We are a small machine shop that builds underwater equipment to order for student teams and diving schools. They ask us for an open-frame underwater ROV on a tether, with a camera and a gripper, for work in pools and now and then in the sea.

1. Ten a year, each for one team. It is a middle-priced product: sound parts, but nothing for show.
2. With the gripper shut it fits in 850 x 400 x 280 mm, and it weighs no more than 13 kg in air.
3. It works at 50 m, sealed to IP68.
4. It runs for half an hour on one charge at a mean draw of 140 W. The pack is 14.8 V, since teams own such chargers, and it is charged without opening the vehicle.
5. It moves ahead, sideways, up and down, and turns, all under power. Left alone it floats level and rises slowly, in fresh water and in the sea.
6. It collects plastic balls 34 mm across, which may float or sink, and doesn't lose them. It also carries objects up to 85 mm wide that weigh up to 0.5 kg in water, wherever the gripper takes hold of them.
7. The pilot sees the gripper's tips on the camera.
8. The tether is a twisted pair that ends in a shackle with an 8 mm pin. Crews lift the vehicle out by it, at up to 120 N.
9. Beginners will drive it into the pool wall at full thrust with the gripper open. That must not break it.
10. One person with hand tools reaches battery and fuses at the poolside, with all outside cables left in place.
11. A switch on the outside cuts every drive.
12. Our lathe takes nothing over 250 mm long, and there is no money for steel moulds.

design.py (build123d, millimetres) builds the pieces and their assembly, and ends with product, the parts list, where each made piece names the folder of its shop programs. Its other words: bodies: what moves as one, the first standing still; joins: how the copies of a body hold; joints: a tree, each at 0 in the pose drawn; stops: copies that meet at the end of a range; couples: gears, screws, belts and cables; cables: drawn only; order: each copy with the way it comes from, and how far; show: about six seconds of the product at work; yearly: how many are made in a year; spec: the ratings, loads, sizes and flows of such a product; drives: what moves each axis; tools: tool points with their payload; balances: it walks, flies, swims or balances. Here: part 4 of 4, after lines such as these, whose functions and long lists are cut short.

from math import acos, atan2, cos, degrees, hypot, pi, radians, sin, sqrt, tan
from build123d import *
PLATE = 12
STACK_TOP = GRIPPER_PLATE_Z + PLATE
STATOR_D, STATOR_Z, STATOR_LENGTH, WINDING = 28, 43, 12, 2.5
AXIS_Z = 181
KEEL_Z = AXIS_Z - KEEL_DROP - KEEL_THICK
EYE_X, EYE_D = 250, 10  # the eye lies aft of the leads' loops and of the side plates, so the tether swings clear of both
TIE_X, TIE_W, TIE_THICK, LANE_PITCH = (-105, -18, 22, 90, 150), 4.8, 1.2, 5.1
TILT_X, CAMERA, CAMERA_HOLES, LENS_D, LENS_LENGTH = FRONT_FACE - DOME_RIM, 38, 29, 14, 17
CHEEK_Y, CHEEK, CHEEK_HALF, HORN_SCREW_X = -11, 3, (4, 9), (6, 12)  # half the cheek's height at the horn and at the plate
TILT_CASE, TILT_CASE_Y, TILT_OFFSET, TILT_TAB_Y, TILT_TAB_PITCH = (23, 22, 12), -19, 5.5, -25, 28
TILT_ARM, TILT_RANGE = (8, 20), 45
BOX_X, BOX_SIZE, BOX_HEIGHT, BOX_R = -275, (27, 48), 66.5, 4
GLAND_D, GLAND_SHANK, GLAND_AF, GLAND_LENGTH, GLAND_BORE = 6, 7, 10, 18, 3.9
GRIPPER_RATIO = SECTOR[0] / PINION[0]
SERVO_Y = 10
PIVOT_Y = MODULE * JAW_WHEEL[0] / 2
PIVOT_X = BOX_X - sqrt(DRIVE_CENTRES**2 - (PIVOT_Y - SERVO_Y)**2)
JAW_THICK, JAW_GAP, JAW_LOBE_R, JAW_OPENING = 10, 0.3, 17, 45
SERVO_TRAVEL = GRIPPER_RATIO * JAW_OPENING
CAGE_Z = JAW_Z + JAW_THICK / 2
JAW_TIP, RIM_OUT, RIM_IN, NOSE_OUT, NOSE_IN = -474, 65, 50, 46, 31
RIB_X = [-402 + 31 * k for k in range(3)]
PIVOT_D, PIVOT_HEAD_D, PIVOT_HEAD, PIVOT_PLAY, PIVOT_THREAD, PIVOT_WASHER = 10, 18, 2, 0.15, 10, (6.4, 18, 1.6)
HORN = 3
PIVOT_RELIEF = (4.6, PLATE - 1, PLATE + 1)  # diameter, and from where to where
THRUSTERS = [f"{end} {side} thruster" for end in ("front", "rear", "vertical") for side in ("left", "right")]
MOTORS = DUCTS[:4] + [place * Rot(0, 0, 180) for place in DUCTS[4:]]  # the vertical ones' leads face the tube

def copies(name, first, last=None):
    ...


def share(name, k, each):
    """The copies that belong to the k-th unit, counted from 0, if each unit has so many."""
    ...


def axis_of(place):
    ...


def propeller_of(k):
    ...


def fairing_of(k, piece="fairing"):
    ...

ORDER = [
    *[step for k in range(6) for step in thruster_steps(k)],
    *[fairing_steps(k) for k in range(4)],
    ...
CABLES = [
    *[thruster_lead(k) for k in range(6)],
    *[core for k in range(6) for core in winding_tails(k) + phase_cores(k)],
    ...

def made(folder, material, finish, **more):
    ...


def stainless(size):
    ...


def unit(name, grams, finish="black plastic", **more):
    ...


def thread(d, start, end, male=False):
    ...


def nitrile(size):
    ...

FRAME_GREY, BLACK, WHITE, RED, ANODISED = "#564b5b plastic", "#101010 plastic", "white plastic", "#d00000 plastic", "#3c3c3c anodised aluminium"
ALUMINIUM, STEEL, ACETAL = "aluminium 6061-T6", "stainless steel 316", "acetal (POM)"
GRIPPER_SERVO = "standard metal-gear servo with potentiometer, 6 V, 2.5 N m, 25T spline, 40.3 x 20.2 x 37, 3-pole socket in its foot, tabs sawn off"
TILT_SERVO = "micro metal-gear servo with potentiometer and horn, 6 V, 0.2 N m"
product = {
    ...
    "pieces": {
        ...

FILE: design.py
        "Control board": made("control_board", "FR4", "green plastic"),
        "Power board": made("power_board", "FR4", "green plastic"),
        "Speed controller": unit("reversible brushless speed controller with 3.5 bullet sockets, 14.8 V 30 A", 16, "blue plastic"),
        "Phase plug": unit("3.5 bullet plug in its sleeve, 30 A", 0.8),
        "Battery": unit("lithium polymer battery 14.8 V 5 Ah 25 C with 100 A protection and balancing board and thermistor", 480, "blue plastic"),
        "Battery pad": unit("self-adhesive foam pad 140 x 45 x 2", 2, "black foam", material="foam"),
        "Battery strap": unit("hook-and-loop strap 16 x 200", 3, "black fabric", material="fabric"),
        "Modem": unit("power-line Ethernet modem with serial port and camera outlet, 14.8 V 3 W", 35, "grey plastic"),
        "Leak probe": unit("water leak sensor probe", 1, "blue plastic"),
        "Camera": unit("1080p board camera 38 x 38 with 80 degree M12 lens, 14.8 V 2 W", 22),
        "Tilt servo": unit(TILT_SERVO, 12),
        "Tilt servo output": unit(TILT_SERVO, 2, "aluminium", threads=[thread(2, (x, CHEEK_Y - CHEEK, 0), (x, CHEEK_Y - CHEEK - HORN, 0)) for x in HORN_SCREW_X]),
        "Bulkhead screw": stainless("ISO4762 M3x10"),
        "Front tray screw": stainless("ISO4762 M3x10"),
        "Rear tray screw": stainless("ISO10642 M3x10"),
        "Sink screw": stainless("ISO7380 M3x12"),
        "Board spacer": {"bought": "spacer 3.2 x 6 x 5", "material": ALUMINIUM, "finish": "aluminium"},
        "Board screw": stainless("ISO7380 M3x12"),
        "Tilt servo screw": stainless("TAPPING 2.2x6.5"),
        "Camera screw": stainless("TAPPING 2.2x6.5"),
        "Horn screw": stainless("ISO4762 M2x6"),

        "Servo box": made("servo_box", ALUMINIUM, ANODISED),
        "Lower cover": made("lower_cover", ALUMINIUM, ANODISED),
        "Upper cover": made("upper_cover", ALUMINIUM, ANODISED),
        "Seal bush": made("seal_bush", ACETAL, WHITE),
        "Drive shaft": made("drive_shaft", STEEL, "stainless steel"),
        "Pinion": made("pinion", STEEL, "stainless steel"),
        "Pivot pin": made("pivot_pin", STEEL, "stainless steel", threads=[thread(6, (0, 0, PIVOT_RELIEF[2]), (0, 0, PLATE + PIVOT_THREAD), male=True)]),
        "Jaw stop": made("jaw_stop", STEEL, "stainless steel"),
        "Left jaw": made("left_jaw", ACETAL, FRAME_GREY),
        "Right jaw": made("right_jaw", ACETAL, FRAME_GREY),
        "Cage rib": made("cage_rib", ACETAL, FRAME_GREY),
        "Nose rib": made("nose_rib", ACETAL, FRAME_GREY),
        "Tip pad": made("tip_pad", "rubber NBR", "black rubber"),
        "Gripper servo": unit(GRIPPER_SERVO, 60, "blue plastic"),
        "Gripper servo output": unit(GRIPPER_SERVO, 3, "brass"),
        "Servo pad": unit("self-adhesive foam pad 16 x 14 x 10", 0.2, "black foam", material="foam"),  # drawn as the upper cover squeezes it
        "Cover O-ring": nitrile("O-ring 35 x 1.5"),
        "Box gland": unit("underwater compression gland M6 for a 5 lead, with its O-ring, 30 bar", 4, ANODISED, material=ALUMINIUM,
                          threads=[thread(GLAND_D, (0, 0, 0), (0, 0, -GLAND_SHANK), male=True)]),
        "Bearing inner ring": {"bought": "BEARING 688"},
        "Bearing outer ring": {"bought": "BEARING 688"},
        "Bush O-ring": nitrile("ORING 13.5x1.5"),
        "Shaft O-ring": nitrile("ORING 7.5x1.8"),
        "Cover screw": stainless("ISO10642 M2x5"),
        "Box screw": stainless("ISO10642 M3x16 with thread lock"),
        "Jaw stop screw": stainless("ISO10642 M4x16 with thread lock"),
        "Pinion washer": stainless("wide washer ISO 7093, 3.2 x 9 x 0.8"),
        "Pinion screw": stainless("ISO7380 M3x8 with thread lock"),
        "Pivot washer": stainless("wide washer ISO 7093, 6.4 x 18 x 1.6"),
        "Pivot nut": stainless("ISO7040 M6"),
        "Rib screw": stainless("ISO10642 M3x16"),
        "Ball": unit("plastic target ball, 34 across", 18, WHITE, prop=True),
    },
    "bodies": {
        "frame": ["Side plate-1"],
        **{name: [*(f"{piece}-{k + 1}" for piece in ("Motor rotor", "Rotor hub", "Motor shaft", "Shaft collar", "Collar set screw")), propeller_of(k),
                  *share("Hub screw", k, 2)] for k, name in enumerate(THRUSTERS)},
        "camera": ["Tilt servo output-1", "Camera mount-1", "Camera-1", *copies("Horn screw", 1, 2), *copies("Camera screw", 1, 4)],
        "pinion": ["Gripper servo output-1", "Drive shaft-1", "Bearing inner ring-1", "Pinion-1", "Pinion washer-1", "Pinion screw-1"],
        **{f"{word.lower()} jaw": [f"{word} jaw-1", *share("Cage rib", k, 3), f"Nose rib-{k + 1}", f"Tip pad-{k + 1}", *share("Rib screw", k, 4)] for k, word in enumerate(("Left", "Right"))},
    },
    "joins": [
        *[join for k in range(6) for join in (
            [f"Motor stator-{k + 1}", f"Motor base-{k + 1}", "glue"],
            [f"Motor rotor-{k + 1}", f"Rotor hub-{k + 1}", "glue"], [f"Motor shaft-{k + 1}", f"Rotor hub-{k + 1}", "press"],
            *([name, f"Motor base-{k + 1}", "press"] for name in share("Sleeve bearing", k, 2)),
            *([name, f"Duct-{k + 1}", "press"] for name in share("Pad insert", k, 4)),  # knurled, and melted in with a hot tip
            *([f"Lead potting-{k + 1}", f"Motor {piece}-{k + 1}", "glue"] for piece in ("base", "stator")))],
        *[[name, fairing_of(k), "glue"] for k in range(4) for name in share("Fairing block", k, 2)],
        *[[fairing_of(k, "float"), share("Fairing block", k, 2)[0], "glue"] for k in range(4)],
        *[[f"Potting-{n}", f"Penetrator-{n}", "glue"] for n in range(1, 8)],
        *[[name, piece, "tie"] for name in copies("Battery strap", 1, 2) for piece in ("Battery-1", "Tray-1")],  # closed by hook and loop
        ["Bearing outer ring-1", "Lower cover-1", "press"], ["Bearing inner ring-1", "Drive shaft-1", "press"],
        *[[name, "Keel-1", "tie"] for name in copies("Cable tie", 1, len(TIE_X))],
        *[[name, plate, "press"] for k, plate in enumerate(copies("Front shelf", 1, 2) + copies("Rear shelf", 1, 2)) for name in share("Cross dowel", k, 2)],
        *[[name, "Deck-1", "press"] for name in copies("Cross dowel", 9, 12)],
        *[[name, f"Speed controller-{k + 1}", "press"] for k in range(6) for name in share("Phase plug", k, 3)],  # their pins are sprung
        ["Servo pad-1", "Gripper servo-1", "glue"], ["Battery pad-1", "Tray-1", "glue"],
        *[[f"Tip pad-{k + 1}", f"{word} jaw-1", "press"] for k, word in enumerate(("Left", "Right"))],
        # these are held by double-sided, heat-conducting tape, and peel off for a change
        *[[name, f"Heat sink-{k + 1}", "glue"] for k in range(2) for name in share("Speed controller", k, 3)],
        ["Modem-1", "Tray-1", "glue"], ["Leak probe-1", "Rear bulkhead-1", "glue"],
    ],
    "joints": [
        *[{"name": name, "type": "hinge", "on": "frame", "moves": name, "at": tuple((place * Pos(0, 0, STATOR_Z)).position), "axis": tuple(axis_of(place))}
          for name, place in zip(THRUSTERS, MOTORS)],
        # The servo's pulses end the tilt. The open jaws meet their stop, where the controller backs off as it does on a catch; the shut jaws meet at their tips.
        {"name": "camera tilt", "type": "hinge", "on": "frame", "moves": "camera", "at": (TILT_X, TILT_CASE_Y, AXIS_Z), "axis": (0, 1, 0), "range": [-TILT_RANGE, TILT_RANGE]},
        {"name": "gripper", "type": "hinge", "on": "frame", "moves": "pinion", "at": (BOX_X, SERVO_Y, STACK_TOP), "axis": (0, 0, 1), "range": [0, SERVO_TRAVEL]},
        {"name": "right jaw", "type": "hinge", "on": "frame", "moves": "right jaw", "at": (PIVOT_X, PIVOT_Y, CAGE_Z), "axis": (0, 0, 1), "range": [-JAW_OPENING, 0]},
        {"name": "left jaw", "type": "hinge", "on": "frame", "moves": "left jaw", "at": (PIVOT_X, -PIVOT_Y, CAGE_Z), "axis": (0, 0, 1), "range": [0, JAW_OPENING]},
    ],
    "stops": [
        {"joint": "right jaw", "at": -JAW_OPENING, "between": ["Right jaw-1", "Jaw stop-1"]},
        {"joint": "left jaw", "at": JAW_OPENING, "between": ["Left jaw-1", "Jaw stop-1"]},
    ],
    "couples": [
        {"follows": "right jaw", "drive": "gripper", "ratio": -1 / GRIPPER_RATIO, "between": ["Right jaw-1", "Pinion-1"]},
        {"follows": "left jaw", "drive": "right jaw", "ratio": -1, "between": ["Left jaw-1", "Right jaw-1"]},
    ],
    "drives": [
        *[{"joint": name, "by": [f"Motor stator-{k + 1}", f"Motor rotor-{k + 1}"], "rated": 0.25, "peak": 0.38, "speed": 3500 * 6} for k, name in enumerate(THRUSTERS)],
        # A servo stalls at its peak, and bears a third of that for long.
        {"joint": "gripper", "by": ["Gripper servo-1", "Gripper servo output-1"], "rated": 0.8, "peak": 2.5, "speed": 300},
        {"joint": "camera tilt", "by": ["Tilt servo-1", "Tilt servo output-1"], "rated": 0.07, "peak": 0.2, "speed": 400},
    ],
    "tools": [{"on": "Right jaw-1", "at": (RIB_X[1], RIM_IN, CAGE_Z), "payload_kg": 0.5}],
    "balances": True,  # it swims
    "cables": CABLES,
    "order": ORDER,
    "show": [
        {"move": {name: 720 * (1 if k % 2 else -1) for k, name in enumerate(THRUSTERS) if k >= 4} | {"camera tilt": -35}, "seconds": 1.5},
        {"move": {name: 720 * (1 if k % 2 else -1) for k, name in enumerate(THRUSTERS) if k < 4} | {"gripper": SERVO_TRAVEL}, "seconds": 1.5},
        {"move": {name: 1440 * (1 if k % 2 else -1) for k, name in enumerate(THRUSTERS) if k < 4} | {"camera tilt": 20}, "seconds": 1},
        {"move": {"gripper": 0}, "seconds": 1},
        {"move": {name: 0 for name in THRUSTERS} | {"camera tilt": 0}, "seconds": 1.5},
    ],
    "spec": {"grams": 11600, "depth_m": 50, "volts": 14.8, "watts": 140, "run_hours": 0.5, "ip": 68,
             "loads": [{"on": "Keel-1", "newtons": 120, "way": (0, 0, 1), "at": (EYE_X, 0, KEEL_Z)}]},  # the vehicle's weight, when the tether lifts it out
}
